Hi, the farm-machinery hire chain we met wants a six-rotor crop-spraying drone with a 10 litre tank and arms that fold, about 200 a year. Their customers are growers with terraces and wet ground where a tractor can't go. Machines go out by the day, get landed hard, stand in the rain and are hosed down with pesticide and fertiliser still on them. A depot fitter with hex keys must be able to change a broken motor or blade the same day.

It has to lift 10 kg of liquid and spray at least 2 litres a minute in all, through ordinary 110-01 flat fan tips at 2.76 bar. Fully loaded I want twice its weight in thrust on call for gusts, and 8 minutes in the air on one battery. Folded, it stands on its own legs in a pickup, so no more than 1 m by 1 m and 650 mm high. Keep it under 20 kg with the battery in and the tank empty. They already own the batteries: cased 12-cell lithium packs, 44.4 V, 16 Ah, 152 wide, 190 long and 66 high, 3.9 kg, with a handle on one end. Those get swapped after every flight, without tools. The filler should take a normal DIN 45 canister cap, because caps get lost.

Aim for about 2,500 euros to build, without the battery. We do our own assembly, machining and sheet work. Outside we can call on the usual people for composites, forgings, castings, extrusions, plastic and rubber moulding, springs, circuit boards, printing and finishing, so don't feel tied to one way of making it.

## Design

**What 10 litres asks of each rotor**

I allow 16.5 kg for the aircraft with its battery and 10 kg of liquid: 26.5 kg, or 260 N. Each rotor then hovers at 43 N, and twice the weight asks for 87 N.

A 6215 outrunner with a 650 mm propeller gives 106 N at 5,200 rpm and 3 N m. Six give 636 N, 2.4 times the weight. Hover takes about 3,300 rpm and 1.2 N m, inside the motor's 1.5 N m rating. At 180 rpm/V the torque constant is 0.053 N m/A, so 3 N m needs 57 A in the phases, and the speed controller is an 80 A unit.

Hover draws about 70 A in all. Using 80% of 16 Ah gives 0.8 × 16 / 70 × 60 = 11 minutes. Smaller propellers would shorten the arms, but ideal hover power rises as the diameter falls. I keep 650 mm and put the motors 700 mm from the centre, which leaves 50 mm between neighbouring discs.

**Folding 2 m of aircraft into 1 m**

Spread out, it measures 2,050 mm over the discs. Each arm folds 360 mm from the centre, leaving 340 mm from joint to rotor.

Swung sideways, an outer arm lies along the 360 mm side of the joints' hexagon, and its motor lands 20 mm from the next joint. Swung up, the arms would stand at least 480 + 391 = 871 mm high, over the limit. Swung down 91 degrees, the pods hang beside the legs with their lowest edge 62 mm above the ground. The side arms' drop rods pass between the legs. With the blades tucked toward the hub, the aircraft is about 890 by 860 mm.

**A joint that thrust holds shut**

Folding down puts the pivot below the tube, 26 mm under its axis. Thrust then closes the joint's faces. At full thrust the moment is 106 N × 0.34 m = 36 N m. With the face pressure centred on the tube, the pin pulls 36 / 0.026 = 1.4 kN, or 25 MPa in double shear on its 6 mm shoulder. With the pivot on top, the latch would have to carry the thrust instead. Here the sprung hook, 50 mm above the pin, holds only the arm's weight and landing shocks.

Both socket halves are 6061, milled from extruded sections that already carry the fork, tongue and latch lugs. At 1,200 of each a year that saves much of the cutting. The tubes go 40 mm into them, with glue and a cross bolt.

**Arm tubes and their roots**

The worst bending is at the outer root clamp: 106 N × 563 mm = 60 N m. A 30 × 27 mm tube has a section modulus of 912 mm³, so it sees 65 MPa, about a quarter of the yield of 6061-T6. Carbon tubes of that size would save about 0.5 kg over the six arms. The 20 kg limit doesn't need that, and the cost aim speaks for aluminium, so arms, legs and hub plates are all 6061.

Two split clamps, 44 mm apart, hold each arm between 2 mm hub plates. The reactions reach 1.5 kN. A 4 mm pin sets each arm's length and roll, so a replacement goes back true.

**A drive that comes off whole**

Motor, controller, lamp and nozzle sit on one pod, clamped to the tube by a cap with four M3 screws. These turn into self-locking wire inserts in the pod, because lock nuts would need a spanner beside the hex key. That costs four tapped holes a pod. A plug in the tube's end frees the wiring. Pod and cap are die-cast A380: 1,200 sets a year carry the tooling. Plastic would creep under the motor and clamp screws, and would not carry off the controller's heat.

The stator and magnet ring are bought frameless and bonded to a turned base and bell cap. Two 6900 bearings carry the shaft. The lower one takes the thrust on a shoulder, and the upper one floats on a wave washer. Eight channels in the bell cap make it a fan, drawing air through four vents in the pod's floor, past the controller and up through the windings. A sealed drive would keep spray out but lose that cooling. I keep the vents, with a potted controller and varnished windings. Bearings and magnets remain exposed to fertiliser, so stainless bearings and coated magnets must be settled before release.

**Blades that break singly**

Each blade turns on its own screw, so one can be replaced without the other, though the new one must match the other's mass. At 5,200 rpm a blade pulls about 1.7 kN (estimated). Beside the moulded-in aluminium eye the root has (22 − 13) × 10 = 90 mm², which gives 19 MPa in glass-filled nylon, and 44 MPa at the eye's edge. Whether wet nylon bears that for long isn't shown: its fatigue life must be worked out and proved by spinning blades. Disc springs hold the blade's angle by friction.

**Tank, battery and legs as one stack**

On top of the hub the battery would shade the satellite receiver and bring its leads close to the compass. I put it between hub and tank instead, in a bay 74 mm high, where the 66 mm pack slides out to the rear after it is unplugged and two straps are opened. A bent 5052 tray carries pack and tank and clamps to the four legs.

The tank is rotationally moulded HDPE with 2.5 mm walls. It wraps round the front legs and sends its filler neck forward between two arms. Blow moulding would be quicker per tank, but 200 a year don't earn its tool. Canopy and belly shell are vacuum-formed ASA for the same reason. The legs splay 24 degrees, which sets the skids 583 mm apart.

**Wires and hoses through a fold**

Each arm's two 12 AWG leads and signal wire run inside the tubes. They cross the joint 19 mm above the pin, so folding draws out 19 × 1.59 = 30 mm, which a loose coil in the tube supplies. The hose runs outside and passes 14 mm below the pin, so folding slackens it.

Six tips at 0.38 l/min need 2.28 l/min. The bought diaphragm pump gives 3.5 l/min with its outlet open.

The six motors together can draw 6 × 46 = 276 A. The battery connector bears 300 A for 10 s and 150 A for good. There is no fuse in the motor supply, since one that blows drops the aircraft.

The flight controller's deck and load weigh about 0.12 kg on four dampers of 0.6 N/mm. It bounces at about 22 Hz, well under the rotors' 55 Hz in hover.

**Building and mending it**

Drives are built on the bench, and arms are wired before they are laid into the lower hub plate. The top plate closes the root clamps. The hoses are plugged in at the hub before the belly shell covers it. Legs follow, then the tank with pump and tray slides in from the front. Drives, canopy and propellers come last.

To change a drive, the fitter straightens the arm, frees the hose and removes the cap. He then slides the pod off and pulls the plug. The canopy lifts off after two screws.

**Check against the brief**

- Payload and tank: met; 10 kg, and 11 litres to the brim.
- Spray: the tips pass 2.28 l/min. The pump has little to spare at 2.76 bar, so this is to be tested. If its flow curve, with hose and valve losses, gives less than 2.28 l/min, a larger pump must go in.
- Thrust: met on the motors' ratings, 2.4 times the weight for seconds. At the connector's lasting 150 A it is nearer 1.7 times. The peak draws 17C from the pack; I assume a 25C pack, which the hire chain has yet to confirm.
- Flight time: about 11 minutes by calculation, to be tested.
- Folded size: met; 890 × 860 × 548 mm. Only friction holds the tucked blades and only their weight the folded arms, so both need ties on the road. Six hook-and-loop ties and a 3 m belt must come with each machine, but aren't in the model yet: a tie binds two blades to their arm, and the belt goes round all six hanging arms, under the blades.
- Mass: met; the pieces add up to about 16.5 kg. My own aim of 15 kg is missed, and the aluminium is most of the difference.
- Battery and filler: met for the pack, which needs no tools. The spout has the DIN 45 thread, but the tank breathes only through its vented cap. A plain cap would starve the pump, so the tank needs its own vent.
- Repair with hex keys: met; one 2.5 mm key undoes a blade's screw, or the four that hold a drive.
- Rain, washing and hard landings: to be tested. First the legs' stress must be worked out for a drop height agreed with the hire chain, and the ASA, rubber and aluminium checked against its chemicals. A folded arm is open at the joint, so water can enter the outer tube; a notch in its end bung lets it out through the pod.
- Cost: not costed, so the 2,500 euros stay open until all parts are priced. Aluminium for carbon, extruded hinge sections, cast pods and low-cost tools for tank and shells serve it.

design.py (build123d, millimetres) builds the pieces and their assembly, and ends with product, the parts list, where each made piece names the folder of its shop programs. Its other words: bodies: what moves as one, the first standing still; joins: how the copies of a body hold; joints: a tree, each at 0 in the pose drawn; stops: copies that meet at the end of a range; springs: their two ends; cables: drawn only; order: each copy with the way it comes from, and how far; show: about six seconds of the product at work; carries: the load of its use; yearly: how many are made in a year; spec: the ratings, loads, sizes and flows of such a product; drives: what moves each axis; tools: tool points with their payload; balances: it walks, flies, swims or balances. Part 1 of 3:

FILE: design.py
"""Six-rotor crop sprayer, 10 litres, with arms that fold down. The filler neck points forward, along -y."""
from functools import cache
from math import cos, radians, sin, sqrt, tan

from build123d import *


# Canopy; heights are measured from the level of the arms' axes
ARMS = 6
ARM_PITCH = 360 / ARMS
LOBE_R, LOBE_HALF = 149, 32  # the rim has a lobe at each arm
SIDE_R, SIDE_HALF = 139, 37  # and a side between two arms
RIM_Z, CANOPY_DRAFT, CANOPY_WALL = -27, 3, 1.5
DOME_TOP, DOME_R = 56, 345
SPINE_TOP, SPINE_R, SPINE_Y = 68, 470, 55  # the raised back
SPINE_FOOT, SPINE_DRAFT = 20, 20
SPINE_PLAN = [(62, -124), (80, -80), (86, 98), (46, 132)]
NOTCH_D, CANOPY_SCREW_Z = 37.4, -13
COLLAR_FLANGE, COLLAR_T = (52, 45), 2
COLLAR_NECK, COLLAR_LONG, COLLAR_BORE = 37.8, 5.5, 29.3  # tight in the notch and on the tube
SEAL_T, SEAL_INSETS, SEAL_NOTCH = 3, (0.6, 10), 7  # closes the gap between bottom plate and canopy, which squeezes it
BLOCK, BLOCK_LONG, BLOCK_Y = 12, 25, 130.4  # takes the canopy's screw
BLOCK_HOLES, BLOCK_HOLE_Y = 14, 128

# Hub
PLATE_T, PLATE_GAP, PLATE_INSET = 2, 38, 6
PLATE_IN, PLATE_OUT = PLATE_GAP / 2, PLATE_GAP / 2 + PLATE_T
HATCH_R = 70  # the top plate's opening, which bares the arms' plugs
TAB_RIM = 8  # two tabs reach into it and carry the deck's dampers
MAIN_HOLE, MAIN_HOLE_AT = 25, (110, 24)  # for the battery leads' grommet
LEAD_HOLE, LEAD_HOLE_AT = 12, [(94, -77), (-94, -77), (-94, 77)]  # for the grommets of antenna and pump leads
KEY_HOLE = 6  # lets a key through the top plate to the regulator's screws
CLAMP_R = (88, 132)  # two root clamps an arm
CLAMP_W, CLAMP_T, CLAMP_HOLES, CLAMP_SLIT = 44, 10, 37, 0.6
ROOT_PIN_D, ROOT_PIN_LONG, ROOT_PIN_HOLE = 4, 8, 4.1  # through plate, saddle and tube: sets an arm's length and roll
BELLY_PLAN = [(20, -134), (76, -102), (76, 102), (20, 134)]
BELLY_TOP, BELLY_FLOOR = -27, -41
BELLY_WALL, BELLY_DRAFT = 1.7, 15
BELLY_POSTS = [(x, y) for x in (-44, 44) for y in (-104, 104)]
BELLY_PORT_D, BELLY_PORT_Z, FEED_PORT = 16, -30.5, (-76, 84)

# Arms
ROTOR_R, FOLD_R, TUBE_START = 700, 360, 80
TUBE_D, TUBE_WALL = 30, 1.5
TIE_R, TIE_W, TIE_T = (212, 503), 3.6, 1.2
HOSE_D, HOSE_Z, DROP_HOSE_D = 8, -29, 6
BUNG_D, BUNG_NOSE_D, BUNG_LONG, BUNG_POCKET = 27.8, 26.4, 9, 5  # closes an end of an arm and grips its wires
BUNG_DRAIN_D = 6  # a notch in its rim: low at the pod, where it empties a folded arm, and high at the hub
ROOT_BUNG_R, POD_BUNG_X = 105, -67  # the bungs' noses
ARM_WIRE_D, SIGNAL_D, SIGNAL_DROP = 4, 2, 2.5  # 12 AWG and the command lead
BRAID_D, BRAID_REACH = 10, 60  # the sleeve on the wires at the fold
SLACK_R, SLACK_TURNS, SLACK_LEAD_IN = 9, 1.5, 35  # the wires' spare length lies in a loose coil in each tube

# Hinge, about its joint face
SLEEVE_D, SLEEVE_FLATS, SLEEVE_LONG = 35, 34.4, 48
SLEEVE_SEAT, SLEEVE_WAY, SLEEVE_BORE, WAY_CHAMFER = 8, 25, 30.1, 1
CROSS_BOLT_X, BOLT_HOLE = 41, 3.2
PIVOT_Z, PIVOT_D, KNUCKLE_R = -26, 6, 7
BUSH_D, BUSH_LONG = 8, 10
FORK_W, FORK_GAP, FORK_ROOF = 19.8, 12.4, -18.8
TONGUE_W, GUSSET_SLOPE = 12, 50
FOLD_ANGLE, HEEL_LONG, HEEL_W = 91, 14, 6  # the tongue's heel lies flat on the fork's roof when the arm is folded
INNER_HEAD, OUTER_HEAD, LAND_Z = 22, 27, 18
CATCH_LONG, CATCH_TOP, CATCH_RAMP, HOOK_PLAY = 8, 25.5, 3.5, 0.25
EAR_W, EAR_GAP, EAR_TOP = 24, 15.4, 29
LATCH_W, LATCH_X, LATCH_Z = 15, 10, 24
LATCH_PIN_D, LATCH_OPEN = 3, 20
LATCH_THROAT = (-LATCH_X - CATCH_LONG - HOOK_PLAY, -7.5)  # from the hook to the front heel
SPRING_D, SPRING_WIRE, SPRING_FREE, SPRING_COILS = 5, 0.6, 16, 9
SPRING_X, SPRING_POCKET, SPRING_FOOT, SPRING_HEAD = 22, 5.5, 16.5, 30
LATCH_BORE, EAR_BORE, LATCH_SEAT = LATCH_PIN_D + 0.1, LATCH_PIN_D - 0.02, SPRING_HEAD - LATCH_Z - 3

# Motor pod, about the rotor's axis
POD_D, POD_TOP, POD_BOTTOM = 72, -8, -35
POD_WALL, POD_DRAFT = 2, 2
POD_BOLT_R, POD_BOLT_AT, POD_BOSS_D, POD_BOLT_HOLE = 30.5, (45, 135, 225, 315), 7.6, 3.6
DOWEL_D, DOWEL_LONG, DOWEL_SUNK, DOWEL_BOSS_D = 2.5, 8, 5, 5
DOWEL_R, DOWEL_AT = 32.5, (109, 251)  # the motor fits its pod one way only
NECK_X, NECK_W, NECK_BOTTOM = -60, 29, -27
CRADLE_FROM, CRADLE_TO, CRADLE_D, CRADLE_SLIT = -88, -37, 36.5, 1
CAP_RIBS, CAP_RIB_W, CAP_RIB_H, CAP_END_T = (-82, -68, -54), 2.4, 1.2, 2.5
TUBE_END = -42
POD_PIN_D, POD_PIN_LONG, POD_PIN_HOLE = 5, 2.5, 5.2  # keeps the pod upright on its tube
FIN_T, FIN_R, FIN_H = 2.6, 25.3, 22  # brace the drop rod's socket, shed heat and centre the guard plate
POD_VENT_D, POD_VENT_R = 10, 18.5  # let cooling air in and water out
WING_X, WING_W, WING_LONG, WING_T, WING_BLEND = -73, 54, 26, 5, 1
WING_HOLES = [(WING_X + x, y) for x in (-6, 6) for y in (-22, 22)]
WING_INSERT_D, WING_INSERT_LONG, WING_INSERT_SUNK = 3.65, 4.5, 0.25  # self-locking, so that a hex key alone frees the drive
LAMP_X, LAMP_D, LAMP_H, LAMP_STEM = -47, 21, 8, 12
GUARD_R, GUARD_W, GUARD_T = 47, 9, 3
GUARD_POST_D, GUARD_POST_LONG, GUARD_POSTS = 6, 55, (-69, -23, 23, 69)
ROD_D, ROD_WALL, ROD_LONG = 16, 1, 96
ROD_BOSS_D, ROD_BOSS_LONG = 21, 32
ROD_SEAT, ROD_SEAT_CORED = ROD_D + 0.1, ROD_D - 0.3
ROD_PORT, ROD_SLOT = 62, (20, 8)  # where the hose goes in
ROD_SCREW, ROD_SCREW_HOLE = 91, 3.1  # clears a 2.9 tapping screw
NOZZLE_LONG, NOZZLE_CAP_LONG = 42, 20
VALVE_Z, VALVE_REACH = -24, 38
REDUCER_AT, REDUCER_SLOPE, REDUCER_LONG = (-44, 0, -51), 42, 30

# Motor: stator 62 x 15 with 24 slots, 28 poles, 180 rpm/V
BELL_D, BELL_BOTTOM, BELL_TOP = 70, -2, 30
LID_T, LID_SCREW_R = 1.5, 26
FAN_WAYS, FAN_W, FAN_H, FAN_R = 8, 12, 3.5, 25.5  # channels under the lid, which draw air up through the windings
YOKE_T, MAGNET_T, POLES, AIR_GAP = 1.4, 2.2, 28, 0.4
STATOR_D, STATOR_H, STATOR_Z, STATOR_BORE = 62, 15, 2.5, 28
SLOTS, END_TURN = 24, 3
BASE_T, TOWER_SHOULDER_D, TOWER_BORE = 5, 32, 19
BEARING_BORE, BEARING_D, BEARING_W, BEARING_RING = 10, 22, 6, 13.8  # 6900-2RS with C3 clearance
BEARING_Z, SHAFT_D = (-2, 14), BEARING_BORE + 0.005  # k5
FIXED_SEAT, FLOATING_SEAT = BEARING_D - 0.01, BEARING_D + 0.01  # M7 below, which takes the thrust, and H7 above
WAVE_D, WAVE_BORE, WAVE_T, WAVE_H = 21.6, 17.8, 0.3, 1.2  # the wave washer under the upper outer ring, as fitted
SPACER_BORE, SPACER_D = 10.1, 13  # between the inner rings
AIR_HOLE_D, AIR_HOLE_R, AIR_HOLE_AT = 7, 29.5, (71, 90, 161, 180, 199, 270, 289)  # from the pod to the windings
PHASE_X, PHASE_PITCH, PHASE_HOLE, PHASE_WIRE_D = 26, 8, 6, 4  # 12 AWG
CAP_UNDER, CAP_BOSS_D = 22, 13
SHAFT_HEAD_D, SHAFT_HEAD_H, SHAFT_SCREW_DEPTH = 12, 3, 11
SHAFT_WASHER_T = 1.6  # DIN 7349: clamps the inner rings and holds the rotor against its thrust
ESC_D, ESC_H, ESC_FLATS = 50, 18, (-22, 14)
ESC_HOLES, ESC_EAR = 40, 5.6

# Propeller
PROP_R, BLADE_PIVOT, BLADE_CONE = 325, 33, 2  # the blades rise toward their tips, as lift and spin would set them
SADDLE_W, SADDLE_H, SADDLE_FOOT, SADDLE_BLOCK = 18, 23, 54, 43.2
SADDLE_EAR_T, SADDLE_BOLTS = 6, 36
SADDLE_WINDOW, SADDLE_WINDOW_Z = (24, 5), 17
SADDLE_EYES, SADDLE_EYE_Z, SADDLE_EYE_D = 18, 9, 3
STRAP_T, STRAP_SINK = 4, 9
# A blade pulls 1.7 kN at 5200 rpm: 19 MPa on the root's section beside the eye, 44 MPa at the eye's edge
ROOT_W, ROOT_T, ROOT_LONG, SHANK_T = 22, 10, 13.5, 4.5
ROOT_RIB_W, ROOT_RIB_LONG = 2, 17  # lead the pull from the shank into the ring round the eye
EYE_D, EYE_BORE = 13, 6.2  # moulded into the root
BLADE_BUSH_BORE, BLADE_BUSH_D, BLADE_WASHER_T = 4.2, 6, 0.5
DISC_D, DISC_BORE, DISC_T, DISC_FREE, DISC_FITTED = 12.5, 6.2, 0.35, 0.8, 0.55  # two disc springs press on each blade's root
BLADE_BUSH_LONG = ROOT_T + 2 * BLADE_WASHER_T + 2 * DISC_FITTED
SADDLE_EAR = SADDLE_H - BLADE_BUSH_LONG
BLADE_ROWS = [  # radius, leading edge, trailing edge, thickness, slope of the chord
    (46, 10.8, -10.8, 4.4, 0), (58, 12, -14, 4.5, 8), (72, 13.5, -18, 4.5, 18), (92, 16.5, -25.5, 4.4, 22),
    (120, 19, -30, 4.1, 20), (152, 19.5, -29, 3.7, 17), (190, 18.5, -25.5, 3.1, 14), (230, 16.5, -21, 2.6, 12),
    (270, 13.5, -16.5, 2.1, 10), (300, 10.5, -13, 1.8, 9), (316, 8, -11, 1.6, 9), (PROP_R, 3.5, -7.5, 1.5, 9)]
TRAILING_T = 0.9
PROP_ANGLE = (115, 41, 126, 113, 36, 66)

# Landing gear
LEG_X, LEG_Y, LEG_SPLAY = 94, 53, 24
LEG_D, LEG_WALL = 18, 1.5
LEG_REACH = 485  # down to the skid's axis
SOCKET_D, SOCKET_NECK_D, SOCKET_STEP, SOCKET_LONG = 26, 24, 22, 56
SOCKET_FLOOR, SOCKET_BOLT, SOCKET_BORE = 20, 40, 18.1
SOCKET_HOLES, SOCKET_THREAD = [(8.5, 0), (-2.5, -6.5), (-2.5, 6.5)], 10
SKID_LONG, FOAM_D, FOAM_BORE, FOAM_LONG = 500, 32, 17, 160
LEG_TIE_AT, LEG_TIE_REACH, LEG_TIE_EYE = 80, 24, 15  # holds the pump's hose and leads on a rear leg
TEE_D, TEE_LONG, TEE_HIGH, TEE_WEB = 24, 56, 50, 3.5
TEE_HOLE, TEE_SLIT, TEE_BOSS, TEE_BOLT = 17, 0.8, 12.4, 34
ARM_Z = FOAM_D / 2 + LEG_REACH * cos(radians(LEG_SPLAY)) + PLATE_OUT

# Tank: each lump is the common part of a front view, a side view and a plan, with rounded edges
TANK_TOP, TANK_BOTTOM, SUMP_BOTTOM = -123, -278, -294
TANK_WALL, TANK_ROUND, NECK_SWEEP = 2.5, 12, 100
TANK_LUMPS = {
    "body": ([(116.5, TANK_TOP), (137, -169), (133, -190)],
             [(-163, TANK_TOP), (149, TANK_TOP), (164, -165), (152, -190), (-168, -190), (-174, -165)],
             [(92, -180), (142, -130), (142, 140), (112, 170)]),
    "wings": ([(175, TANK_TOP), (200, -138), (200, -156), (140, -192)],
              [(-156, TANK_TOP), (-74, TANK_TOP), (-74, -192), (-166, -192), (-172, -150)],
              [(98, -180), (206, -92), (206, -60)]),
    "bowl": ([(120, -165), (96, -257), (48, TANK_BOTTOM)],
             [(-172, -165), (142, -165), (104, TANK_BOTTOM), (-146, TANK_BOTTOM)],
             [(66, -180), (126, -110), (126, 110), (90, 150)]),
    "neck": ([(35, -9), (52, -245)],
             [(-318, -9), (-248, -9), (-214, -62), (-105, -135), (-105, -245), (-165, -245), (-318, -24)],
             [(16, -322), (62, -272), (62, -100)]),
    "sump": ([(34, -252), (28, SUMP_BOTTOM)],
             [(-128, -252), (-60, -252), (-66, SUMP_BOTTOM), (-122, SUMP_BOTTOM)],
             [(40, -140), (40, -50)]),
}
CHANNEL_D, CHANNEL_DEEP = 40, 5
SPOUT_Y, SPOUT_Z, SPOUT_D, SPOUT_H = -280, -9, 42, 18
SPOUT_PITCH, BEAD_R, BEAD_Z, BEAD_TURNS = 4, 1.3, 6, 2  # the canister thread DIN 45, 45 x 4
FILLER_D, FILLER_H = 51, 19
OUTLET_AT, OUTLET_HOLE = (0, -94, SUMP_BOTTOM), 24
G12_D, G12_PITCH, OUTLET_BOSS_H = 20.96, 1.814, 12  # the outlet's G1/2 thread
TANK_NUTS = [(x, y) for x in (-94, 94) for y in (-76, 76)]
TANK_NUT_D, TANK_NUT_HEAD = 10, 2

# Pump and manifold
PUMP_Y, PUMP_AXIS, PUMP_PORT_X, PUMP_PORT_Y = 50, -29, 42, -52
PUMP_FEET = [(x, y) for x in (-31, 31) for y in (-22, 22)]
METER_LONG, METER_D = 48, 34
G14_D, G14_PITCH = 13.16, 1.337  # the pump's G1/4 outlet
MANIFOLD, MANIFOLD_PITCH, GALLERY_D = (30, 80, 18), 24, 8.8
G18_D, G18_PITCH, PORT_THREAD = 9.73, 0.907, 8  # G1/8 ports
MANIFOLD_HOLES = [(-10, -12), (10, 12)]

# Battery tray
TRAY_T, TRAY_W, TRAY_ENDS, TRAY_BEND_R = 2.5, 212, (-90, 110), 2.5
TRAY_FLANGE, TRAY_FLANGE_LONG = 34, 144
TRAY_Z = TANK_TOP + TANK_NUT_HEAD
LIP_W, LIP_H = 120, 16  # stops the pack in front
BUMPER_D, BUMPER_H, BUMPER_HOLE, BUMPERS = 10, 3, 5, [(-60, 101), (60, 101)]  # stop it behind
LEG_CLAMP_W, LEG_CLAMP_H, LEG_CLAMP_T = 32, 13, 14
LEG_CLAMP_HOLES, LEG_CLAMP_AT = 25, 123
PACK, PACK_ROUND = (152, 190, 66), 4  # 12S 16 Ah, in a bay 74 high
HANDLE, HANDLE_BAR = (100, 24, 14), 6  # on the pack's rear
BELT_Y, BELT_W, BELT_T = (-22, 22), 20, 1.2  # between the legs
BELT_LAP = 50  # each strap closes on the pack's left side
MAIN_PLUG, PLUG_SHELL, MAIN_PITCH, MAIN_WIRE_D = (11, 34, 16), 14, 16, 7  # 8 mm contacts, 7 AWG
PLUG_TIE_AT = 53  # down the front leg

# Electrics
BOARD_R, BOARD_T, BOARD_POST = 48, 2, 8  # the power board: centre to flats
BOARD_HOLE_R, BOARD_HOLE_AT = 47, (90, 210, 330)
XT60, XT60_R, XT60_PITCH = (17, 15.6, 8.2), 32.6, 7.2  # each half of an XT60, and the board sockets' pins
BATTERY_PADS, BATTERY_PAD_D, BATTERY_PAD_HOLE = [(7, 16), (17, -2)], 16, 6
REGULATOR_PADS, MODULE_PADS, OUTLET_PITCH = (-10, 16), (-8, -14), 5.4
SENSOR, SENSOR_AT, SENSOR_WINDOW, SENSOR_WINDOW_Z = (12, 20, 28), (72, 33), 9, 19  # on the red battery lead
DECK, DECK_T = (54, 170), 1.5
DAMPER_D, DAMPER_H, DAMPER_HOLE = 12, 10, 6
DAMPER_X, DAMPER_Y = 19, 42  # close to the controller, so that the deck also rocks slower than the rotors turn
DAMPERS = [(x, y) for x in (-DAMPER_X, DAMPER_X) for y in (-DAMPER_Y, DAMPER_Y)]
CONTROLLER, CONTROLLER_SOCKETS = (48, 73, 18), (2, 60, 11)
RECEIVER, RECEIVER_Y = (40, 26, 11), -102
POWER_MODULE, POWER_MODULE_X = (24, 44, 10), -106
REGULATOR, REGULATOR_Y, REGULATOR_HOLES = (47, 34, 22), 102, 57
GNSS_Y, GNSS_D, GNSS_H = 92, 48, 14
GNSS_POST, GNSS_HOLES, GNSS_STUD = 20, 16, 5  # two posts lift the compass as far from the power leads as the canopy allows
ANTENNA_X, ANTENNA_Y, ANTENNA_LONG, ANTENNA_HOLE = 136, -90, 85, 6.5
BRACKET_HOLES, BRACKET_W, BRACKET_T, BRACKET_DROP = (82, 93), 12, 3, 8

M3, M4, M5 = 3.4, 4.5, 5.5  # clearance holes
UP, DOWN = (Align.CENTER, Align.CENTER, Align.MIN), (Align.CENTER, Align.CENTER, Align.MAX)
CUT = Mode.SUBTRACT


def polar(r, angle):
    return r * cos(radians(angle)), r * sin(radians(angle))


def turned(points, angle):
    c, s = polar(1, angle)
    return [(x * c - y * s, x * s + y * c) for x, y in points]


def both_sides(points):
    return [*points, *[(-x, y) for x, y in points[::-1]]]


def outline(points, plane=Plane.XY, inset=0, corner=0):
    with BuildSketch(plane) as sketch:
        Polygon(*points, align=None)
        if inset:
            offset(amount=-inset, kind=Kind.INTERSECTION)
        if corner:
            fillet(sketch.vertices(), corner)
    return sketch.sketch


def near(vertices, *points):
    return [v for v in vertices if any(abs(v.X - x) + abs(v.Y - y) < 0.05 for x, y in points)]


def barrel(d, start, end, mode=Mode.ADD):
    """A cylinder, or a hole, between two points."""
    way = Vector(end) - Vector(start)
    with Locations(Plane(start, z_dir=way)):
        Cylinder(d / 2, way.length, align=UP, mode=mode)


def holes(d, points, z0, z1):
    for x, y in points:
        barrel(d, (x, y, z0), (x, y, z1), CUT)


def blind_hole(d, at, way, depth):
    """A drilled hole with its point."""
    with Locations(Plane(at, z_dir=way)):
        Cylinder(d / 2, depth, align=UP, mode=CUT)
    with Locations(Plane(at, z_dir=way).offset(depth)):
        Cone(d / 2, 0, 0.3 * d, align=UP, mode=CUT)


def tapped_hole(d, core, at, way, thread, depth):
    blind_hole(core, at, way, depth)
    barrel(d, at, Vector(at) + Vector(way) * thread, CUT)


def countersink(d, points, z):
    with Locations(*[(x, y, z) for x, y in points]):
        Cone(0, d / 2, d / 2, align=DOWN, mode=CUT)


# ---------------------------------------------------------------- hub

HUB_PLAN = [p for k in range(ARMS)
            for p in turned([(LOBE_R, -LOBE_HALF), (LOBE_R, LOBE_HALF)],
                            k * ARM_PITCH) + turned([(SIDE_R, -SIDE_HALF), (SIDE_R, SIDE_HALF)], (k + 0.5) * ARM_PITCH)]
ROOT_HOLES = [p for k in range(ARMS) for p in turned([(r, y * CLAMP_HOLES / 2) for r in CLAMP_R for y in (-1, 1)], k * ARM_PITCH)]
ROOT_PINS = [polar(CLAMP_R[0], k * ARM_PITCH) for k in range(ARMS)]
CORNERS = [(1, -1), (1, 1), (-1, 1), (-1, -1)]
LEG_HOLES = [(sx * (LEG_X + x), sy * LEG_Y + y) for sx, sy in CORNERS for x, y in SOCKET_HOLES]
BOARD_HOLES = [polar(BOARD_HOLE_R, a) for a in BOARD_HOLE_AT]
BLOCK_SCREWS = [(x * BLOCK_HOLES / 2, y * BLOCK_HOLE_Y) for y in (-1, 1) for x in (-1, 1)]
BRACKET_SCREWS = [(side * x, ANTENNA_Y) for side in (1, -1) for x in BRACKET_HOLES]
REGULATOR_SCREWS = [(x * REGULATOR_HOLES / 2, REGULATOR_Y) for x in (-1, 1)]
GNSS_POSTS = [(x * GNSS_HOLES / 2, GNSS_Y) for x in (-1, 1)]
CANOPY_SIDE = SIDE_R - (CANOPY_SCREW_Z - RIM_Z) * tan(radians(CANOPY_DRAFT))


@cache
def canopy_body(inset, bottom=RIM_Z):
    """The canopy as a solid: a drafted skirt under a dome, and the spine that rises to the rear."""
    with BuildPart() as spine:
        extrude(outline(both_sides(SPINE_PLAN), Plane.XY.offset(SPINE_FOOT), inset / cos(radians(SPINE_DRAFT))),
                SPINE_TOP - SPINE_FOOT + 1, taper=SPINE_DRAFT)
        with Locations((0, SPINE_Y, SPINE_TOP - SPINE_R)):
            Sphere(SPINE_R - inset, rotation=(0, 90, 0), mode=Mode.INTERSECT)
        fillet(spine.edges().filter_by(lambda e: e.center().Z > SPINE_FOOT + 1), 4 - inset)
    with BuildPart() as body:
        extrude(outline(HUB_PLAN, Plane.XY.offset(bottom), inset), DOME_TOP - bottom + 1)
        draft(body.faces().filter_by(Axis.Z, reverse=True), Plane.XY.offset(RIM_Z), CANOPY_DRAFT)
        fillet(body.edges().filter_by(lambda e: abs(e.tangent_at().Z) > 0.9), 8 - inset)
        with Locations((0, 0, DOME_TOP - DOME_R)):
            Sphere(DOME_R - inset, rotation=(0, 90, 0), mode=Mode.INTERSECT)
        fillet(body.faces().filter_by(GeomType.SPHERE)[0].edges(), 4 - inset)
        add(spine.part)
    return body.part


def make_canopy():
    with BuildPart() as canopy:
        add(canopy_body(0))
        add(canopy_body(CANOPY_WALL, RIM_Z - 1), mode=CUT)
        for k in range(ARMS):  # the arms' notches are open below, so that the canopy lifts off
            with BuildSketch(Plane((*polar(LOBE_R - 10, k * ARM_PITCH), 0), (*polar(1, k * ARM_PITCH + 90), 0),
                                   (*polar(1, k * ARM_PITCH), 0))):
                Circle(NOTCH_D / 2)
                Rectangle(NOTCH_D, 1 - RIM_Z, align=(Align.CENTER, Align.MAX))
            extrude(amount=15, mode=CUT)
        barrel(M3, (0, -LOBE_R, CANOPY_SCREW_Z), (0, LOBE_R, CANOPY_SCREW_Z), CUT)
    return canopy.part


@cache
def belly_body(inset, top=0):
    """The belly shell as a solid, downward from its rim."""
    with BuildPart() as body:
        extrude(outline(both_sides(BELLY_PLAN), Plane.XY.offset(BELLY_TOP + top),
                        inset / cos(radians(BELLY_DRAFT)) - top * tan(radians(BELLY_DRAFT)), 16 - inset),
                BELLY_FLOOR - BELLY_WALL + inset - BELLY_TOP - top, taper=BELLY_DRAFT)
        fillet(body.faces().sort_by(Axis.Z)[0].edges(), 4 - inset)
    return body.part


BELLY_PORTS = [(*polar(r, k * ARM_PITCH), k * ARM_PITCH) for k, r in enumerate((76, 126, 126) * 2)] + [(*FEED_PORT, 180)]  # x, y, heading


def make_belly_shell():
    with BuildPart() as shell:
        add(belly_body(0))
        add(belly_body(BELLY_WALL, 1), mode=CUT)
        holes(M3, BELLY_POSTS, BELLY_FLOOR - 3, BELLY_FLOOR + 1)
        for x, y, heading in BELLY_PORTS:
            way = Vector(*polar(1, heading))
            barrel(BELLY_PORT_D, Vector(x, y, BELLY_PORT_Z) - way * 9, Vector(x, y, BELLY_PORT_Z) + way * 3, CUT)
    return shell.part


def hatch(wider=0):
    with BuildSketch() as opening:
        RegularPolygon(HATCH_R, ARMS, major_radius=False, rotation=ARM_PITCH / 2)
        with PolarLocations(DAMPER_Y - TAB_RIM, 2, start_angle=90):
            Rectangle(HATCH_R, 2 * (DAMPER_X + TAB_RIM), align=(Align.MIN, Align.CENTER), mode=CUT)
        fillet(opening.vertices(), TAB_RIM)
        if wider:
            offset(amount=wider)
    return opening.sketch


def make_top_plate():
    with BuildPart() as plate:
        extrude(outline(HUB_PLAN, inset=PLATE_INSET, corner=6), PLATE_T)
        extrude(hatch(), PLATE_T, mode=CUT)
        holes(M3, ROOT_HOLES + GNSS_POSTS, 0, PLATE_T)
        holes(DAMPER_HOLE, DAMPERS, 0, PLATE_T)
        holes(KEY_HOLE, REGULATOR_SCREWS, 0, PLATE_T)
    return plate.part


def make_bottom_plate():
    with BuildPart() as plate:
        extrude(outline(HUB_PLAN, inset=PLATE_INSET, corner=6), PLATE_T)
        holes(MAIN_HOLE, [MAIN_HOLE_AT], 0, PLATE_T)
        holes(LEAD_HOLE, LEAD_HOLE_AT, 0, PLATE_T)
        holes(M3, ROOT_HOLES + BOARD_HOLES + BLOCK_SCREWS + BRACKET_SCREWS + REGULATOR_SCREWS + BELLY_POSTS + MANIFOLD_HOLES, 0, PLATE_T)
        holes(M4, LEG_HOLES, 0, PLATE_T)
        holes(ROOT_PIN_HOLE, ROOT_PINS, 0, PLATE_T)
    return plate.part


def make_rim_seal():
    outside, inside = (outline(HUB_PLAN, inset=inset, corner=7) for inset in SEAL_INSETS)
    with BuildPart() as seal:
        extrude(outside, SEAL_T)
        extrude(inside, SEAL_T, mode=CUT)
        holes(SEAL_NOTCH, BLOCK_SCREWS, 0, SEAL_T)
    return seal.part


def half_clamp(bore, width, height, thick, pitch, hole=M3):
    """Half of a split clamp: the tube runs along z, the back lies at x = height."""
    with BuildPart() as half:
        with BuildSketch() as face:
            with Locations((CLAMP_SLIT / 2, 0)):
                Rectangle(height - CLAMP_SLIT / 2, width, align=(Align.MIN, Align.CENTER))
            fillet(face.vertices().group_by(Axis.X)[-1], 1)
            Circle(bore / 2, mode=CUT)
        extrude(amount=thick / 2, both=True)
        for y in (-pitch / 2, pitch / 2):
            barrel(hole, (0, y, 0), (height, y, 0), CUT)
    return half.part


def make_root_saddle():  # tapped for the screws from both plates, and reamed for the pin
    with BuildPart() as saddle:
        add(half_clamp(TUBE_D, CLAMP_W, PLATE_IN, CLAMP_T, CLAMP_HOLES, 3))
        barrel(ROOT_PIN_D - 0.02, (0, 0, 0), (PLATE_IN, 0, 0), CUT)
    return saddle.part


def make_root_cap():
    return half_clamp(TUBE_D, CLAMP_W, PLATE_IN, CLAMP_T, CLAMP_HOLES)


def make_leg_clamp():
    return half_clamp(LEG_D, LEG_CLAMP_W, LEG_CLAMP_H, LEG_CLAMP_T, LEG_CLAMP_HOLES)


def make_arm_collar():
    with BuildPart() as collar:
        with BuildSketch():
            Ellipse(COLLAR_FLANGE[0] / 2, COLLAR_FLANGE[1] / 2)
        extrude(amount=COLLAR_T)
        with BuildSketch():  # the neck's foot fills the canopy's notch down to the rim seal
            Circle(COLLAR_NECK / 2)
            Rectangle(COLLAR_NECK, PLATE_OUT, align=(Align.CENTER, Align.MAX))
        extrude(amount=-COLLAR_LONG)
        holes(COLLAR_BORE, [(0, 0)], -COLLAR_LONG, COLLAR_T)
    return collar.part


def make_canopy_block():
    with BuildPart() as block:
        lean = BLOCK / 2 * tan(radians(CANOPY_DRAFT))  # its outer face follows the canopy's wall
        extrude(outline([(-BLOCK / 2, 0), (BLOCK / 2 + lean, 0), (BLOCK / 2 - lean, BLOCK), (-BLOCK / 2, BLOCK)], Plane.YZ),
                BLOCK_LONG / 2, both=True)
        holes(3, [(x * BLOCK_HOLES / 2, BLOCK_HOLE_Y - BLOCK_Y) for x in (-1, 1)], 0, BLOCK)
        barrel(3, (0, -BLOCK / 2, PLATE_IN + CANOPY_SCREW_Z), (0, BLOCK, PLATE_IN + CANOPY_SCREW_Z), CUT)
    return block.part


def make_deck():
    with BuildPart() as deck:
        with BuildSketch():
            RectangleRounded(*DECK, 7)
        extrude(amount=DECK_T)
        holes(DAMPER_HOLE, DAMPERS, 0, DECK_T)
    return deck.part


def make_antenna_bracket():
    with BuildPart() as bracket:
        with BuildSketch():
            SlotCenterPoint(((BRACKET_HOLES[0] + ANTENNA_X) / 2, 0), (ANTENNA_X, 0), BRACKET_W)
        extrude(amount=BRACKET_T)
        holes(M3, [(x, 0) for x in BRACKET_HOLES], 0, BRACKET_T)
        holes(ANTENNA_HOLE, [(ANTENNA_X, 0)], 0, BRACKET_T)
    return bracket.part


def make_power_board():
    with BuildPart() as board:
        with BuildSketch():
            RegularPolygon(BOARD_R, ARMS, major_radius=False, rotation=ARM_PITCH / 2)
        extrude(amount=BOARD_T)
        holes(3.2, BOARD_HOLES, 0, BOARD_T)
        holes(BATTERY_PAD_HOLE, BATTERY_PADS, 0, BOARD_T)
        holes(1.75, [(x + side * OUTLET_PITCH / 2, y) for x, y in (REGULATOR_PADS, MODULE_PADS) for side in (-1, 1)], 0, BOARD_T)
        holes(2.7, [p for k in range(ARMS) for p in turned([(XT60_R, y * XT60_PITCH / 2) for y in (-1, 1)], k * ARM_PITCH)], 0, BOARD_T)
    return board.part


MANIFOLD_PORTS = [k * MANIFOLD_PITCH for k in (-1, 0, 1)]


def make_manifold():
    w, long, h = MANIFOLD
    with BuildPart() as block:
        Box(w, long, h)
        tapped_hole(G18_D, GALLERY_D, (0, long / 2, 0), (0, -1, 0), PORT_THREAD, long / 2 + MANIFOLD_PITCH + 5)
        for y in MANIFOLD_PORTS:
            barrel(GALLERY_D, (-w / 2, y, 0), (w / 2, y, 0), CUT)
            for side in (-1, 1):
                barrel(G18_D, (side * w / 2, y, 0), (side * (w / 2 - PORT_THREAD), y, 0), CUT)
        for x, y in MANIFOLD_HOLES:
            tapped_hole(3, 2.5, (x, y, h / 2), (0, 0, -1), 10, 13)
    return block.part


# ---------------------------------------------------------------- arms

INNER_TUBE_LONG = FOLD_R - SLEEVE_SEAT - TUBE_START
OUTER_TUBE_LONG = ROTOR_R + TUBE_END - FOLD_R - SLEEVE_SEAT
TUBE_BOLT, TUBE_PIN, ROOT_PIN_AT = CROSS_BOLT_X - SLEEVE_SEAT, OUTER_TUBE_LONG - TUBE_END + WING_X, CLAMP_R[0] - TUBE_START
ARM_WIRES = [(XT60_PITCH / 2, 0, ARM_WIRE_D), (-XT60_PITCH / 2, 0, ARM_WIRE_D), (0, -SIGNAL_DROP, SIGNAL_D)]  # across a bung, and diameter


def plain_tube(d, wall, length, *cross_holes):
    with BuildPart() as part:
        with BuildSketch():
            Circle(d / 2)
            Circle(d / 2 - wall, mode=CUT)
        extrude(amount=length)
        for z in cross_holes:
            barrel(BOLT_HOLE, (0, -d, z), (0, d, z), CUT)
    return part.part


def make_inner_tube():
    with BuildPart() as tube:
        add(plain_tube(TUBE_D, TUBE_WALL, INNER_TUBE_LONG, INNER_TUBE_LONG - TUBE_BOLT))
        barrel(ROOT_PIN_HOLE, (0, 0, ROOT_PIN_AT), (TUBE_D, 0, ROOT_PIN_AT), CUT)
    return tube.part


def make_outer_tube():
    with BuildPart() as tube:
        add(plain_tube(TUBE_D, TUBE_WALL, OUTER_TUBE_LONG, TUBE_BOLT))
        barrel(POD_PIN_HOLE, (0, 0, TUBE_PIN), (-TUBE_D, 0, TUBE_PIN), CUT)
    return tube.part


def make_tube_bung():  # its pocket holds the drive's plug
    with BuildPart() as bung:
        Cone(BUNG_NOSE_D / 2, BUNG_D / 2, BUNG_LONG, align=UP)
        Box(XT60[1] - 0.2, XT60[2] - 0.2, BUNG_POCKET, align=UP, mode=CUT)
        for x, y, d in ARM_WIRES:
            holes(d - 0.2, [(x, y)], 0, BUNG_LONG)
        holes(BUNG_DRAIN_D, [(0, TUBE_WALL - TUBE_D / 2)], 0, BUNG_LONG)
    return bung.part


def sleeve_section():
    with BuildSketch() as section:
        Circle(SLEEVE_D / 2)
        Rectangle(SLEEVE_FLATS, SLEEVE_D, mode=Mode.INTERSECT)
    return section.sketch


def socket_section(inner):
    """The extruded section of a hinge socket: the sleeve with its lugs below and above."""
    sleeve, low = sleeve_section(), PIVOT_Z - (KNUCKLE_R if inner else HEEL_LONG) - 0.5
    under, over, top = (FORK_W, LATCH_W, CATCH_TOP) if inner else (TONGUE_W, EAR_W, EAR_TOP)
    with BuildSketch() as section:
        add(sleeve)
        Rectangle(under, -low, align=(Align.CENTER, Align.MAX))
        Rectangle(over, top + 0.5, align=(Align.CENTER, Align.MIN))
        fillet(near(section.vertices(), *[(s * w / 2, up * sqrt(SLEEVE_D**2 - w**2) / 2) for s in (-1, 1)
                                          for w, up in ((under, -1), (over, 1))]), 2)
        with Locations((0, FORK_ROOF - 10) if inner else (0, LAND_Z + 10)):
            Rectangle(FORK_GAP if inner else EAR_GAP, 20, mode=CUT)
        Circle(SLEEVE_WAY / 2, mode=CUT)
    return section.sketch


def socket_side(inner):
    """The side view of a socket's head, with the joint face at x = 0."""
    if inner:
        way, floor = -1, FORK_ROOF
        lug = [(-KNUCKLE_R * sin(radians(GUSSET_SLOPE)), PIVOT_Z - KNUCKLE_R * cos(radians(GUSSET_SLOPE)))]
        crown = [(-INNER_HEAD, floor), (-INNER_HEAD, LAND_Z), (-CATCH_LONG, LAND_Z), (-CATCH_LONG, CATCH_TOP), (-CATCH_RAMP, CATCH_TOP),
                 (0, CATCH_TOP - CATCH_RAMP)]
    else:
        way, floor = 1, -LAND_Z
        heel = [(x, PIVOT_Z + z) for x, z in turned([(0, FORK_ROOF - PIVOT_Z), (-HEEL_LONG, FORK_ROOF - PIVOT_Z)], FOLD_ANGLE)]
        lug = [*heel, (heel[1][0] + HEEL_W, heel[1][1])]
        crown = [(OUTER_HEAD, floor), (OUTER_HEAD, LAND_Z), (2 * LATCH_X, LAND_Z), (LATCH_X + 4, EAR_TOP), (LATCH_X - 5, EAR_TOP),
                 (0, LAND_Z + 2)]
    toe = (lug[-1][0] + way * (floor - lug[-1][1]) / tan(radians(GUSSET_SLOPE)), floor)
    with BuildSketch() as side:
        Polygon((0, PIVOT_Z), *lug, toe, *crown, align=None)
        fillet(near(side.vertices(), toe, crown[2]), 4.1)
        if not inner:
            fillet(near(side.vertices(), lug[-1], crown[3], crown[4]), 4)
        with Locations((0, PIVOT_Z)):
            Circle(KNUCKLE_R)
    return side.sketch


def socket(inner):
    way, head = (-1, INNER_HEAD) if inner else (1, OUTER_HEAD)
    with BuildPart() as part:
        extrude(Plane.YZ * socket_section(inner), SLEEVE_LONG, both=True)
        extrude(Plane.XZ * socket_side(inner), SLEEVE_D, both=True, mode=Mode.INTERSECT)
        extrude(Plane.YZ.offset(way * head) * sleeve_section(), way * (SLEEVE_LONG - head))
        barrel(SLEEVE_BORE, (way * SLEEVE_SEAT, 0, 0), (way * SLEEVE_LONG, 0, 0), CUT)
        with Locations(Plane((way * SLEEVE_LONG, 0, 0), z_dir=(way, 0, 0))):
            Cone(SLEEVE_BORE / 2, SLEEVE_BORE / 2 + 0.5, 0.5, align=DOWN, mode=CUT)
        with Locations(Plane((0, 0, 0), z_dir=(way, 0, 0))):  # where the wires bend as the arm folds
            Cone(SLEEVE_WAY / 2 + WAY_CHAMFER, SLEEVE_WAY / 2, WAY_CHAMFER, align=UP, mode=CUT)
        barrel(BOLT_HOLE, (way * CROSS_BOLT_X, -SLEEVE_D, 0), (way * CROSS_BOLT_X, SLEEVE_D, 0), CUT)
        barrel(PIVOT_D if inner else BUSH_D, (0, -SLEEVE_D, PIVOT_Z), (0, SLEEVE_D, PIVOT_Z), CUT)
        if not inner:
            barrel(EAR_BORE, (LATCH_X, -SLEEVE_D, LATCH_Z), (LATCH_X, SLEEVE_D, LATCH_Z), CUT)
            holes(SPRING_POCKET, [(SPRING_X, 0)], SPRING_FOOT, LAND_Z + 1)
    return part.part


def make_inner_socket():
    return socket(True)


def make_outer_socket():
    return socket(False)


def latch_side():
    """About its pin: the hook inboard, the thumb tab outboard, and two heels that end its travel either way."""
    (hook, heel), rest, seat = LATCH_THROAT, CATCH_TOP - LATCH_Z, LATCH_SEAT
    with BuildSketch() as side:
        Polygon((hook, rest), (hook, -2), (hook - 2.5, -2), (hook - 6.5, 3), (hook - 5, 7), (1, 7), (13, 14), (17.5, 14), (17.5, seat),
                (7, seat), (7, -3.8), (heel, -5.4), (heel, rest), align=None)
        fillet(near(side.vertices(), (1, 7)), 10)
        fillet(near(side.vertices(), (7, seat), (heel, rest), (hook - 5, 7), (13, 14), (17.5, 14), (heel, -5.4)), 2.1)
        with Locations((hook + 2.1, rest)):  # relief for the catch's edge
            Circle(2.1, mode=CUT)
    return side.sketch


def make_latch():
    with BuildPart() as latch:
        extrude(Plane.XZ * latch_side(), LATCH_W / 2, both=True)
        barrel(LATCH_BORE, (0, -LATCH_W, 0), (0, LATCH_W, 0), CUT)
        holes(SPRING_POCKET, [(SPRING_X - LATCH_X, 0)], 0, SPRING_HEAD - LATCH_Z)
    return latch.part


def make_latch_spring():
    return plain_tube(SPRING_D, SPRING_WIRE, SPRING_HEAD - SPRING_FOOT)


# ---------------------------------------------------------------- pod and motor

POD_BOLTS = [polar(POD_BOLT_R, a) for a in POD_BOLT_AT]
GUARD_HOLES = [polar(GUARD_R, a) for a in GUARD_POSTS]
ESC_SCREWS = [(0, y * ESC_HOLES / 2) for y in (-1, 1)]
AIR_HOLES = [polar(AIR_HOLE_R, a) for a in AIR_HOLE_AT]
DOWELS = [polar(DOWEL_R, a) for a in DOWEL_AT]
PHASE_HOLES = [(PHASE_X, k * PHASE_PITCH) for k in (-1, 0, 1)]
HUB_BOLTS = [(x * SADDLE_BOLTS / 2, 0) for x in (-1, 1)]
LID_SCREWS = [(0, y * LID_SCREW_R) for y in (-1, 1)]
FAN_AT = [(k + 0.5) * 360 / FAN_WAYS for k in range(FAN_WAYS)]
BLADE_PIVOTS = [(x * BLADE_PIVOT, 0) for x in (1, -1)]


@cache
def cradle(way):
    """The solid half of the tube clamp with its two wings, above (1) or below (-1) the slit."""
    slit = Plane.XY.offset(way * CRADLE_SLIT / 2)
    with BuildPart() as half:
        with BuildSketch(slit):
            with Locations(((CRADLE_FROM + CRADLE_TO) / 2, 0)):
                Rectangle(CRADLE_TO - CRADLE_FROM, WING_W)
        extrude(amount=way * CRADLE_D / 2, taper=1.5)
        barrel(CRADLE_D, (CRADLE_FROM - 1, 0, 0), (0, 0, 0), Mode.INTERSECT)
        with BuildSketch(slit):
            with Locations((WING_X, 0)):
                RectangleRounded(WING_LONG, WING_W, 5)
        extrude(amount=way * WING_T, taper=2)
        fillet(half.edges(Select.NEW).filter_by(lambda e: way * e.center().Z > CRADLE_SLIT), WING_BLEND)
    return half.part


def pod_fins():
    with BuildPart() as fins:
        with BuildSketch(Plane.XY.offset(POD_BOTTOM)):
            for a in POD_BOLT_AT[:2]:
                Rectangle(POD_D, FIN_T, rotation=a)
        extrude(amount=-FIN_H, taper=1.2)
        revolve(outline([(0, POD_BOTTOM), (FIN_R, POD_BOTTOM), (FIN_R - 0.1, POD_BOTTOM - GUARD_T), (ROD_D / 2, POD_BOTTOM - FIN_H),
                         (0, POD_BOTTOM - FIN_H)], Plane.XZ), Axis.Z, mode=Mode.INTERSECT)
    return fins.part


@cache
def pod_body():
    """The pod before it is hollowed: cup, neck, cradle, and the drop rod's socket with its fins."""
    lower, fins = cradle(-1), pod_fins()
    with BuildPart() as body:
        with BuildSketch(Plane.XY.offset(POD_TOP)):
            Circle(POD_D / 2)
        extrude(amount=POD_BOTTOM - POD_TOP, taper=POD_DRAFT)
        fillet(body.faces().sort_by(Axis.Z)[0].edges(), 1.5)
        with BuildSketch(Plane.XY.offset(POD_TOP)):
            with Locations((NECK_X / 2, 0)):
                RectangleRounded(-NECK_X, NECK_W, 10)
        extrude(amount=NECK_BOTTOM - POD_TOP, taper=POD_DRAFT)
        add(lower)
        add(fins)
        with BuildSketch(Plane.XY.offset(POD_BOTTOM)):
            Circle(ROD_BOSS_D / 2)
        extrude(amount=-ROD_BOSS_LONG, taper=1)
        with BuildSketch(Plane.XY.offset(POD_BOTTOM - ROD_BOSS_LONG)):
            Circle(ROD_SEAT_CORED / 2)
        extrude(amount=ROD_BOSS_LONG, taper=POD_DRAFT, mode=CUT)
    return body.part


def pod_core():
    """The pod's hollow: the tube's seat, and the room for speed controller, lamp and wires."""
    rim = Plane.XY.offset(POD_TOP)
    with BuildPart() as neck:
        with BuildSketch(rim):
            with Locations((NECK_X / 2, 0)):
                RectangleRounded(-NECK_X - 2 * POD_WALL, NECK_W - 2 * POD_WALL, 10 - POD_WALL)
        extrude(amount=NECK_BOTTOM + POD_WALL - POD_TOP, taper=POD_DRAFT)
        fillet(neck.faces().sort_by(Axis.Z)[0].edges(), 1)
    with BuildPart() as room:
        with BuildSketch(rim):
            Circle(POD_D / 2 - POD_WALL)
            for d, points in ((POD_BOSS_D, POD_BOLTS), (DOWEL_BOSS_D, DOWELS)):
                with Locations(*points):
                    Circle(d / 2, mode=CUT)
            offset(amount=-2.2)  # blends the bosses into the wall
            offset(amount=2.2)
        extrude(amount=POD_BOTTOM + POD_WALL - POD_TOP, taper=POD_DRAFT)
        fillet(room.faces().sort_by(Axis.Z)[0].edges(), 0.8)
        add(neck.part)
        barrel(TUBE_D, (CRADLE_FROM - 1, 0, 0), (CRADLE_TO + 0.5, 0, 0))
    return room.part


def pod_casting():
    body, hollow, deep = pod_body(), pod_core(), POD_TOP - POD_BOTTOM
    with BuildPart() as casting:
        add(body)
        add(hollow, mode=CUT)
        with Locations(*[(x, y, POD_BOTTOM) for x, y in POD_BOLTS]):  # cored from below, where the bosses are widest
            Cone(POD_BOLT_HOLE / 2 + deep * tan(radians(POD_DRAFT)), POD_BOLT_HOLE / 2, deep, align=UP, mode=CUT)
        with Locations(*[(*polar(POD_VENT_R, a), POD_BOTTOM) for a in (0, 90, 180, 270)]):
            Cone(POD_VENT_D / 2 + 0.3, POD_VENT_D / 2, POD_WALL, align=UP, mode=CUT)
    return casting.part


def make_pod():  # aluminium: the motor's screws clamp metal only, and the cup is the controller's heat sink
    casting = pod_casting()
    with BuildPart() as pod:
        add(casting)
        holes(ROD_SEAT, [(0, 0)], POD_BOTTOM - ROD_BOSS_LONG, POD_BOTTOM)
        holes(WING_INSERT_D, WING_HOLES, -WING_T - 1, 0)  # tapped for the wire inserts
        holes(LAMP_STEM + 0.1, [(LAMP_X, 0)], NECK_BOTTOM, NECK_BOTTOM + POD_WALL + 0.1)
        for x, y in DOWELS:
            blind_hole(DOWEL_D - 0.02, (x, y, POD_TOP), (0, 0, -1), DOWEL_SUNK + 1)
    return pod.part


@cache
def cap_seat():
    """The tube's room in the pod's cap, up to the end wall."""
    end = CRADLE_TO - CAP_END_T
    with BuildPart() as seat:
        barrel(TUBE_D, (CRADLE_FROM - 30, 0, 0), (0, 0, 0))
        split(bisect_by=Plane((end, 0, 0), z_dir=(-cos(radians(POD_DRAFT)), 0, -sin(radians(POD_DRAFT)))))
    return seat.part


def cap_casting():
    upper, seat, r = cradle(1), cap_seat(), CRADLE_D / 2
    with BuildPart() as cap:
        for x in CAP_RIBS:
            revolve(outline([(x - CAP_RIB_W / 2, r - 0.1), (x - CAP_RIB_W / 4, r + CAP_RIB_H), (x + CAP_RIB_W / 4, r + CAP_RIB_H),
                             (x + CAP_RIB_W / 2, r - 0.1)]), Axis.X)
        split(bisect_by=Plane.XY.offset(CRADLE_SLIT / 2))
        add(upper)
        add(seat, mode=CUT)
        with Locations((WING_X, 0, TUBE_D / 2 - POD_PIN_LONG)):
            Cone(POD_PIN_D / 2 - 0.1, POD_PIN_D / 2, POD_PIN_LONG + 0.5, align=UP)
    return cap.part

def make_pod_cap():  # aluminium, so that the clamp stays tight; its end wall keeps the rotor's wash out of the tube
    casting = cap_casting()
    with BuildPart() as cap:
        add(casting)
        holes(M3, WING_HOLES, 0, WING_T + 1)
    return cap.part


def guard_bow():
    with BuildSketch() as bow:
        SlotArc(Edge.make_circle(GUARD_R, start_angle=GUARD_POSTS[0], end_angle=GUARD_POSTS[-1]), GUARD_W)
    return bow.sketch


def make_guard_ring():
    with BuildPart() as ring:
        extrude(guard_bow(), GUARD_T)
        holes(M3, GUARD_HOLES, 0, GUARD_T)
    return ring.part


def make_guard_plate():
    bow = guard_bow()
    with BuildPart() as plate:
        with BuildSketch():
            Circle(POD_D / 2 - 1)
            Circle(FIN_R + 0.2, mode=CUT)
            add(bow)
            for a in GUARD_POSTS:
                with Locations(polar(GUARD_R - 8, a)):
                    Rectangle(12, GUARD_W - 1, rotation=a)
        extrude(amount=GUARD_T)
        holes(M3, POD_BOLTS + GUARD_HOLES, 0, GUARD_T)
    return plate.part


TOWER_TOP = BEARING_Z[1] + BEARING_W
BASE_TOP = POD_TOP + BASE_T
TOWER_D = STATOR_BORE - 0.06


def make_motor_base():
    fixed, floating, low, high = FIXED_SEAT / 2, FLOATING_SEAT / 2, BEARING_Z[0] + BEARING_W, BEARING_Z[1] - WAVE_H
    with BuildPart() as base:
        revolve(outline([(fixed + 1, POD_TOP), (BELL_D / 2, POD_TOP), (BELL_D / 2, BASE_TOP - 0.5), (BELL_D / 2 - 0.5, BASE_TOP),
                         (TOWER_SHOULDER_D / 2, BASE_TOP), (TOWER_SHOULDER_D / 2, STATOR_Z), (TOWER_D / 2, STATOR_Z),
                         (TOWER_D / 2, TOWER_TOP - 0.5), (TOWER_D / 2 - 0.5, TOWER_TOP), (floating + 0.4, TOWER_TOP),
                         (floating, TOWER_TOP - 0.4), (floating, high), (TOWER_BORE / 2, high), (TOWER_BORE / 2, low), (fixed, low),
                         (fixed, POD_TOP + 1)], Plane.XZ), Axis.Z)
        holes(3, POD_BOLTS + ESC_SCREWS, POD_TOP, BASE_TOP)
        holes(DOWEL_D + 0.1, DOWELS, POD_TOP, BASE_TOP)
        holes(PHASE_HOLE, PHASE_HOLES, POD_TOP, BASE_TOP)
        holes(AIR_HOLE_D, AIR_HOLES, POD_TOP, BASE_TOP)
    return base.part


SPACER_LONG = BEARING_Z[1] - BEARING_Z[0] - BEARING_W


def make_bearing_spacer():  # takes the end screw's clamping force past the balls
    return plain_tube(SPACER_D, (SPACER_D - SPACER_BORE) / 2, SPACER_LONG)


CAP_TOP = BELL_TOP - LID_T
RING_TOP = CAP_TOP - FAN_H
CAP_SKIRT_D = BELL_D - 2 * YOKE_T - 0.06
CAP_BORE = BEARING_BORE + 0.03  # lets the shaft's bearing seats pass


def make_bell_cap():  # also the motor's fan: the air rises through its holes and is thrown out along its channels
    bore, skirt = CAP_BORE / 2, CAP_SKIRT_D / 2
    with BuildPart() as cap:
        revolve(outline([(bore, TOWER_TOP), (CAP_BOSS_D / 2, TOWER_TOP), (CAP_BOSS_D / 2, CAP_UNDER), (skirt - 0.4, CAP_UNDER),
                         (skirt, CAP_UNDER + 0.4), (skirt, RING_TOP), (BELL_D / 2, RING_TOP), (BELL_D / 2, CAP_TOP), (bore + 0.4, CAP_TOP),
                         (bore, CAP_TOP - 0.4)], Plane.XZ), Axis.Z)
        holes(FAN_W, [polar(FAN_R, a) for a in FAN_AT], CAP_UNDER, CAP_TOP)
        with Locations((0, 0, CAP_TOP)), PolarLocations(FAN_R, FAN_WAYS, start_angle=FAN_AT[0]):
            Box(BELL_D / 2, FAN_W, FAN_H + 0.1, align=(Align.MIN, Align.CENTER, Align.MAX), mode=CUT)
        holes(3, HUB_BOLTS + LID_SCREWS, CAP_UNDER, CAP_TOP)
    return cap.part


def make_bell_lid():  # covers the fan, and keeps rain and spray off the windings
    with BuildPart() as lid:
        Cylinder(BELL_D / 2, LID_T, align=UP)
        holes(SHAFT_HEAD_D + 0.2, [(0, 0)], 0, LID_T)
        holes(M3, HUB_BOLTS + LID_SCREWS, 0, LID_T)
    return lid.part


SHAFT_END = BEARING_Z[0] + 0.4
SHAFT_PRESS_D = CAP_BORE + 0.03  # pressed into the bell cap


def make_motor_shaft():
    r, head = SHAFT_D / 2, BELL_TOP + SHAFT_HEAD_H
    with BuildPart() as shaft:
        revolve(outline([(0, SHAFT_END), (r - 0.4, SHAFT_END), (r, SHAFT_END + 0.4), (r, TOWER_TOP + 0.3),
                         (SHAFT_PRESS_D / 2, TOWER_TOP + 0.6), (SHAFT_PRESS_D / 2, CAP_TOP), (SHAFT_HEAD_D / 2 - 0.02, CAP_TOP),
                         (SHAFT_HEAD_D / 2 - 0.02, head - 0.5), (SHAFT_HEAD_D / 2 - 0.52, head), (0, head)], Plane.XZ), Axis.Z)
        tapped_hole(4, 3.3, (0, 0, SHAFT_END), (0, 0, 1), SHAFT_SCREW_DEPTH, SHAFT_SCREW_DEPTH + 3)
    return shaft.part


def make_drop_rod():
    with BuildPart() as rod:
        add(plain_tube(ROD_D, ROD_WALL, ROD_LONG))
        with BuildSketch(Plane.YZ):  # the hose's way in
            with Locations((0, ROD_LONG - ROD_PORT)):
                SlotOverall(*ROD_SLOT, rotation=90)
        extrude(amount=-ROD_D, mode=CUT)
        barrel(ROD_SCREW_HOLE, (0, 0, ROD_LONG - ROD_SCREW), (0, -ROD_D, ROD_LONG - ROD_SCREW), CUT)
    return rod.part


# ---------------------------------------------------------------- propeller

def saddle_side():
    ear = BLADE_PIVOT + SADDLE_W / 2
    with BuildSketch() as side:
        Polygon(*both_sides([(SADDLE_FOOT / 2, 0), (ear, SADDLE_EAR - SADDLE_EAR_T), (ear, SADDLE_EAR), (SADDLE_BLOCK / 2, SADDLE_EAR),
                             (SADDLE_BLOCK / 2, SADDLE_H)]), align=None)
        with Locations((0, SADDLE_WINDOW_Z)):
            SlotOverall(*SADDLE_WINDOW, mode=CUT)
        with Locations(*[(x * SADDLE_EYES / 2, SADDLE_EYE_Z) for x in (-1, 1)]):
            Circle(SADDLE_EYE_D / 2, mode=CUT)
    return side.sketch


def hub_bar():
    with BuildSketch() as bar:
        SlotCenterToCenter(2 * BLADE_PIVOT, SADDLE_W)
    return bar.sketch


def make_prop_saddle():
    with BuildPart() as saddle:
        extrude(Plane.XZ * saddle_side(), SADDLE_W, both=True)
        extrude(hub_bar(), SADDLE_H, mode=Mode.INTERSECT)
        holes(SHAFT_HEAD_D, [(0, 0)], 0, SADDLE_H)
        holes(M3, HUB_BOLTS, 0, SADDLE_H)
        holes(4, BLADE_PIVOTS, 0, SADDLE_EAR)
    return saddle.part


def make_prop_strap():
    with BuildPart() as strap:
        extrude(hub_bar(), STRAP_T)
        holes(M3, HUB_BOLTS, 0, STRAP_T)
        holes(M4, BLADE_PIVOTS, 0, STRAP_T)
        countersink(STRAP_SINK, BLADE_PIVOTS, STRAP_T)
    return strap.part


def make_blade_bush():
    return plain_tube(BLADE_BUSH_D, (BLADE_BUSH_D - BLADE_BUSH_BORE) / 2, BLADE_BUSH_LONG)


def make_blade_eye():
    return plain_tube(EYE_D, (EYE_D - EYE_BORE) / 2, ROOT_T)


def blade_rise(r):
    return (r - BLADE_ROWS[0][0]) * tan(radians(BLADE_CONE))


def aerofoil(row, hand):
    """One section of the blade, across its length; the chord slopes down to the trailing edge."""
    r, lead, trail, thick, slope = row
    flat = max(0, (72 - r) / 52)  # at the root the section is the same above and below
    depth = [(1, 0), (0.75, 0.5), (0.5, 0.86), (0.3, 1), (0.12, 0.84), (0.03, 0.47)]

    def point(u, height):
        y = lead + u * (trail - lead)
        return (r - BLADE_PIVOT, hand * y, blade_rise(r) + height + y * tan(radians(slope)))

    over, under = (0.72 - 0.44 * flat) * thick, (0.28 + 0.44 * flat) * thick
    top = [point(u, TRAILING_T / 2 + f * (over - TRAILING_T / 2)) for u, f in depth]
    bottom = [point(u, -TRAILING_T / 2 - f * (under - TRAILING_T / 2)) for u, f in depth[::-1]]
    skin = Edge.make_spline([Vector(p) for p in (*top, point(0, 0), *bottom)], parameters=list(range(2 * len(depth) + 1)))
    return Face(Wire([skin, Edge.make_line(bottom[-1], top[0])]))


@cache
def blade_root():
    """A ring round the eye, and two ribs on each face that run out into the flat shank."""
    r, end = ROOT_W / 2, ROOT_LONG + ROOT_W / 2
    side = [(-r, ROOT_T / 2), (0, ROOT_T / 2), (ROOT_RIB_LONG, SHANK_T / 2), (end, SHANK_T / 2)]
    with BuildPart() as root:
        with BuildSketch():
            with Locations((ROOT_LONG / 2, 0)):
                SlotCenterToCenter(ROOT_LONG, ROOT_W)
        extrude(amount=ROOT_T / 2, taper=1)
        extrude(outline([(-r, 0), *side, (end, 0)], Plane.XZ), ROOT_W, both=True, mode=Mode.INTERSECT)
        with Locations((0, 0, SHANK_T / 2)):
            Box(end, ROOT_W - 2 * ROOT_RIB_W, ROOT_T, align=(Align.MIN, Align.CENTER, Align.MIN), mode=CUT)
        with BuildSketch():
            Circle(r)
        extrude(amount=ROOT_T / 2, taper=1)
        mirror(about=Plane.XY)
    return root.part


def blade(hand):
    root = blade_root()
    with BuildPart() as part:
        loft([aerofoil(row, hand) for row in BLADE_ROWS])
        add(root)
        holes(EYE_D, [(0, 0)], -ROOT_T, ROOT_T)
    return part.part


def make_blade_ccw():
    return blade(1)


def make_blade_cw():
    return blade(-1)


# ---------------------------------------------------------------- landing gear and tank

SKID_BOLTS = (SKID_LONG / 2 - LEG_Y, SKID_LONG / 2 + LEG_Y)
LEG_LONG = LEG_REACH - LEG_D / 2 - 1 - SOCKET_FLOOR
LEG_TOP_BOLT, LEG_FOOT_BOLT = SOCKET_BOLT - SOCKET_FLOOR, LEG_REACH - TEE_BOLT - SOCKET_FLOOR
TEE_BOLTS, TEE_SCREWS = [(0, 0), (0, TEE_BOLT)], both_sides([(TEE_HOLE, TEE_HOLE)])
SOCKET_FACE = Plane((0, 0, 0), (cos(radians(LEG_SPLAY)), 0, sin(radians(LEG_SPLAY))),
                    (-sin(radians(LEG_SPLAY)), 0, cos(radians(LEG_SPLAY))))  # where it meets the bottom plate


def make_leg_socket():
    r, bore = SOCKET_D / 2, SOCKET_BORE / 2
    with BuildPart() as part:
        revolve(outline([(0, -r), (r, -r), (r, SOCKET_STEP), (SOCKET_NECK_D / 2, SOCKET_STEP + 1), (SOCKET_NECK_D / 2, SOCKET_LONG - 0.5),
                         (SOCKET_NECK_D / 2 - 0.5, SOCKET_LONG), (bore + 0.5, SOCKET_LONG), (bore, SOCKET_LONG - 0.5),
                         (bore, SOCKET_FLOOR), (0, SOCKET_FLOOR)], Plane.XZ), Axis.Z)
        split(bisect_by=SOCKET_FACE)
        for x, y in SOCKET_HOLES:
            tapped_hole(4, 3.3, SOCKET_FACE.from_local_coords((x, y, 0)), SOCKET_FACE.z_dir, SOCKET_THREAD, SOCKET_THREAD + 2.5)
        barrel(BOLT_HOLE, (0, -r, SOCKET_BOLT), (0, r, SOCKET_BOLT), CUT)
    return part.part
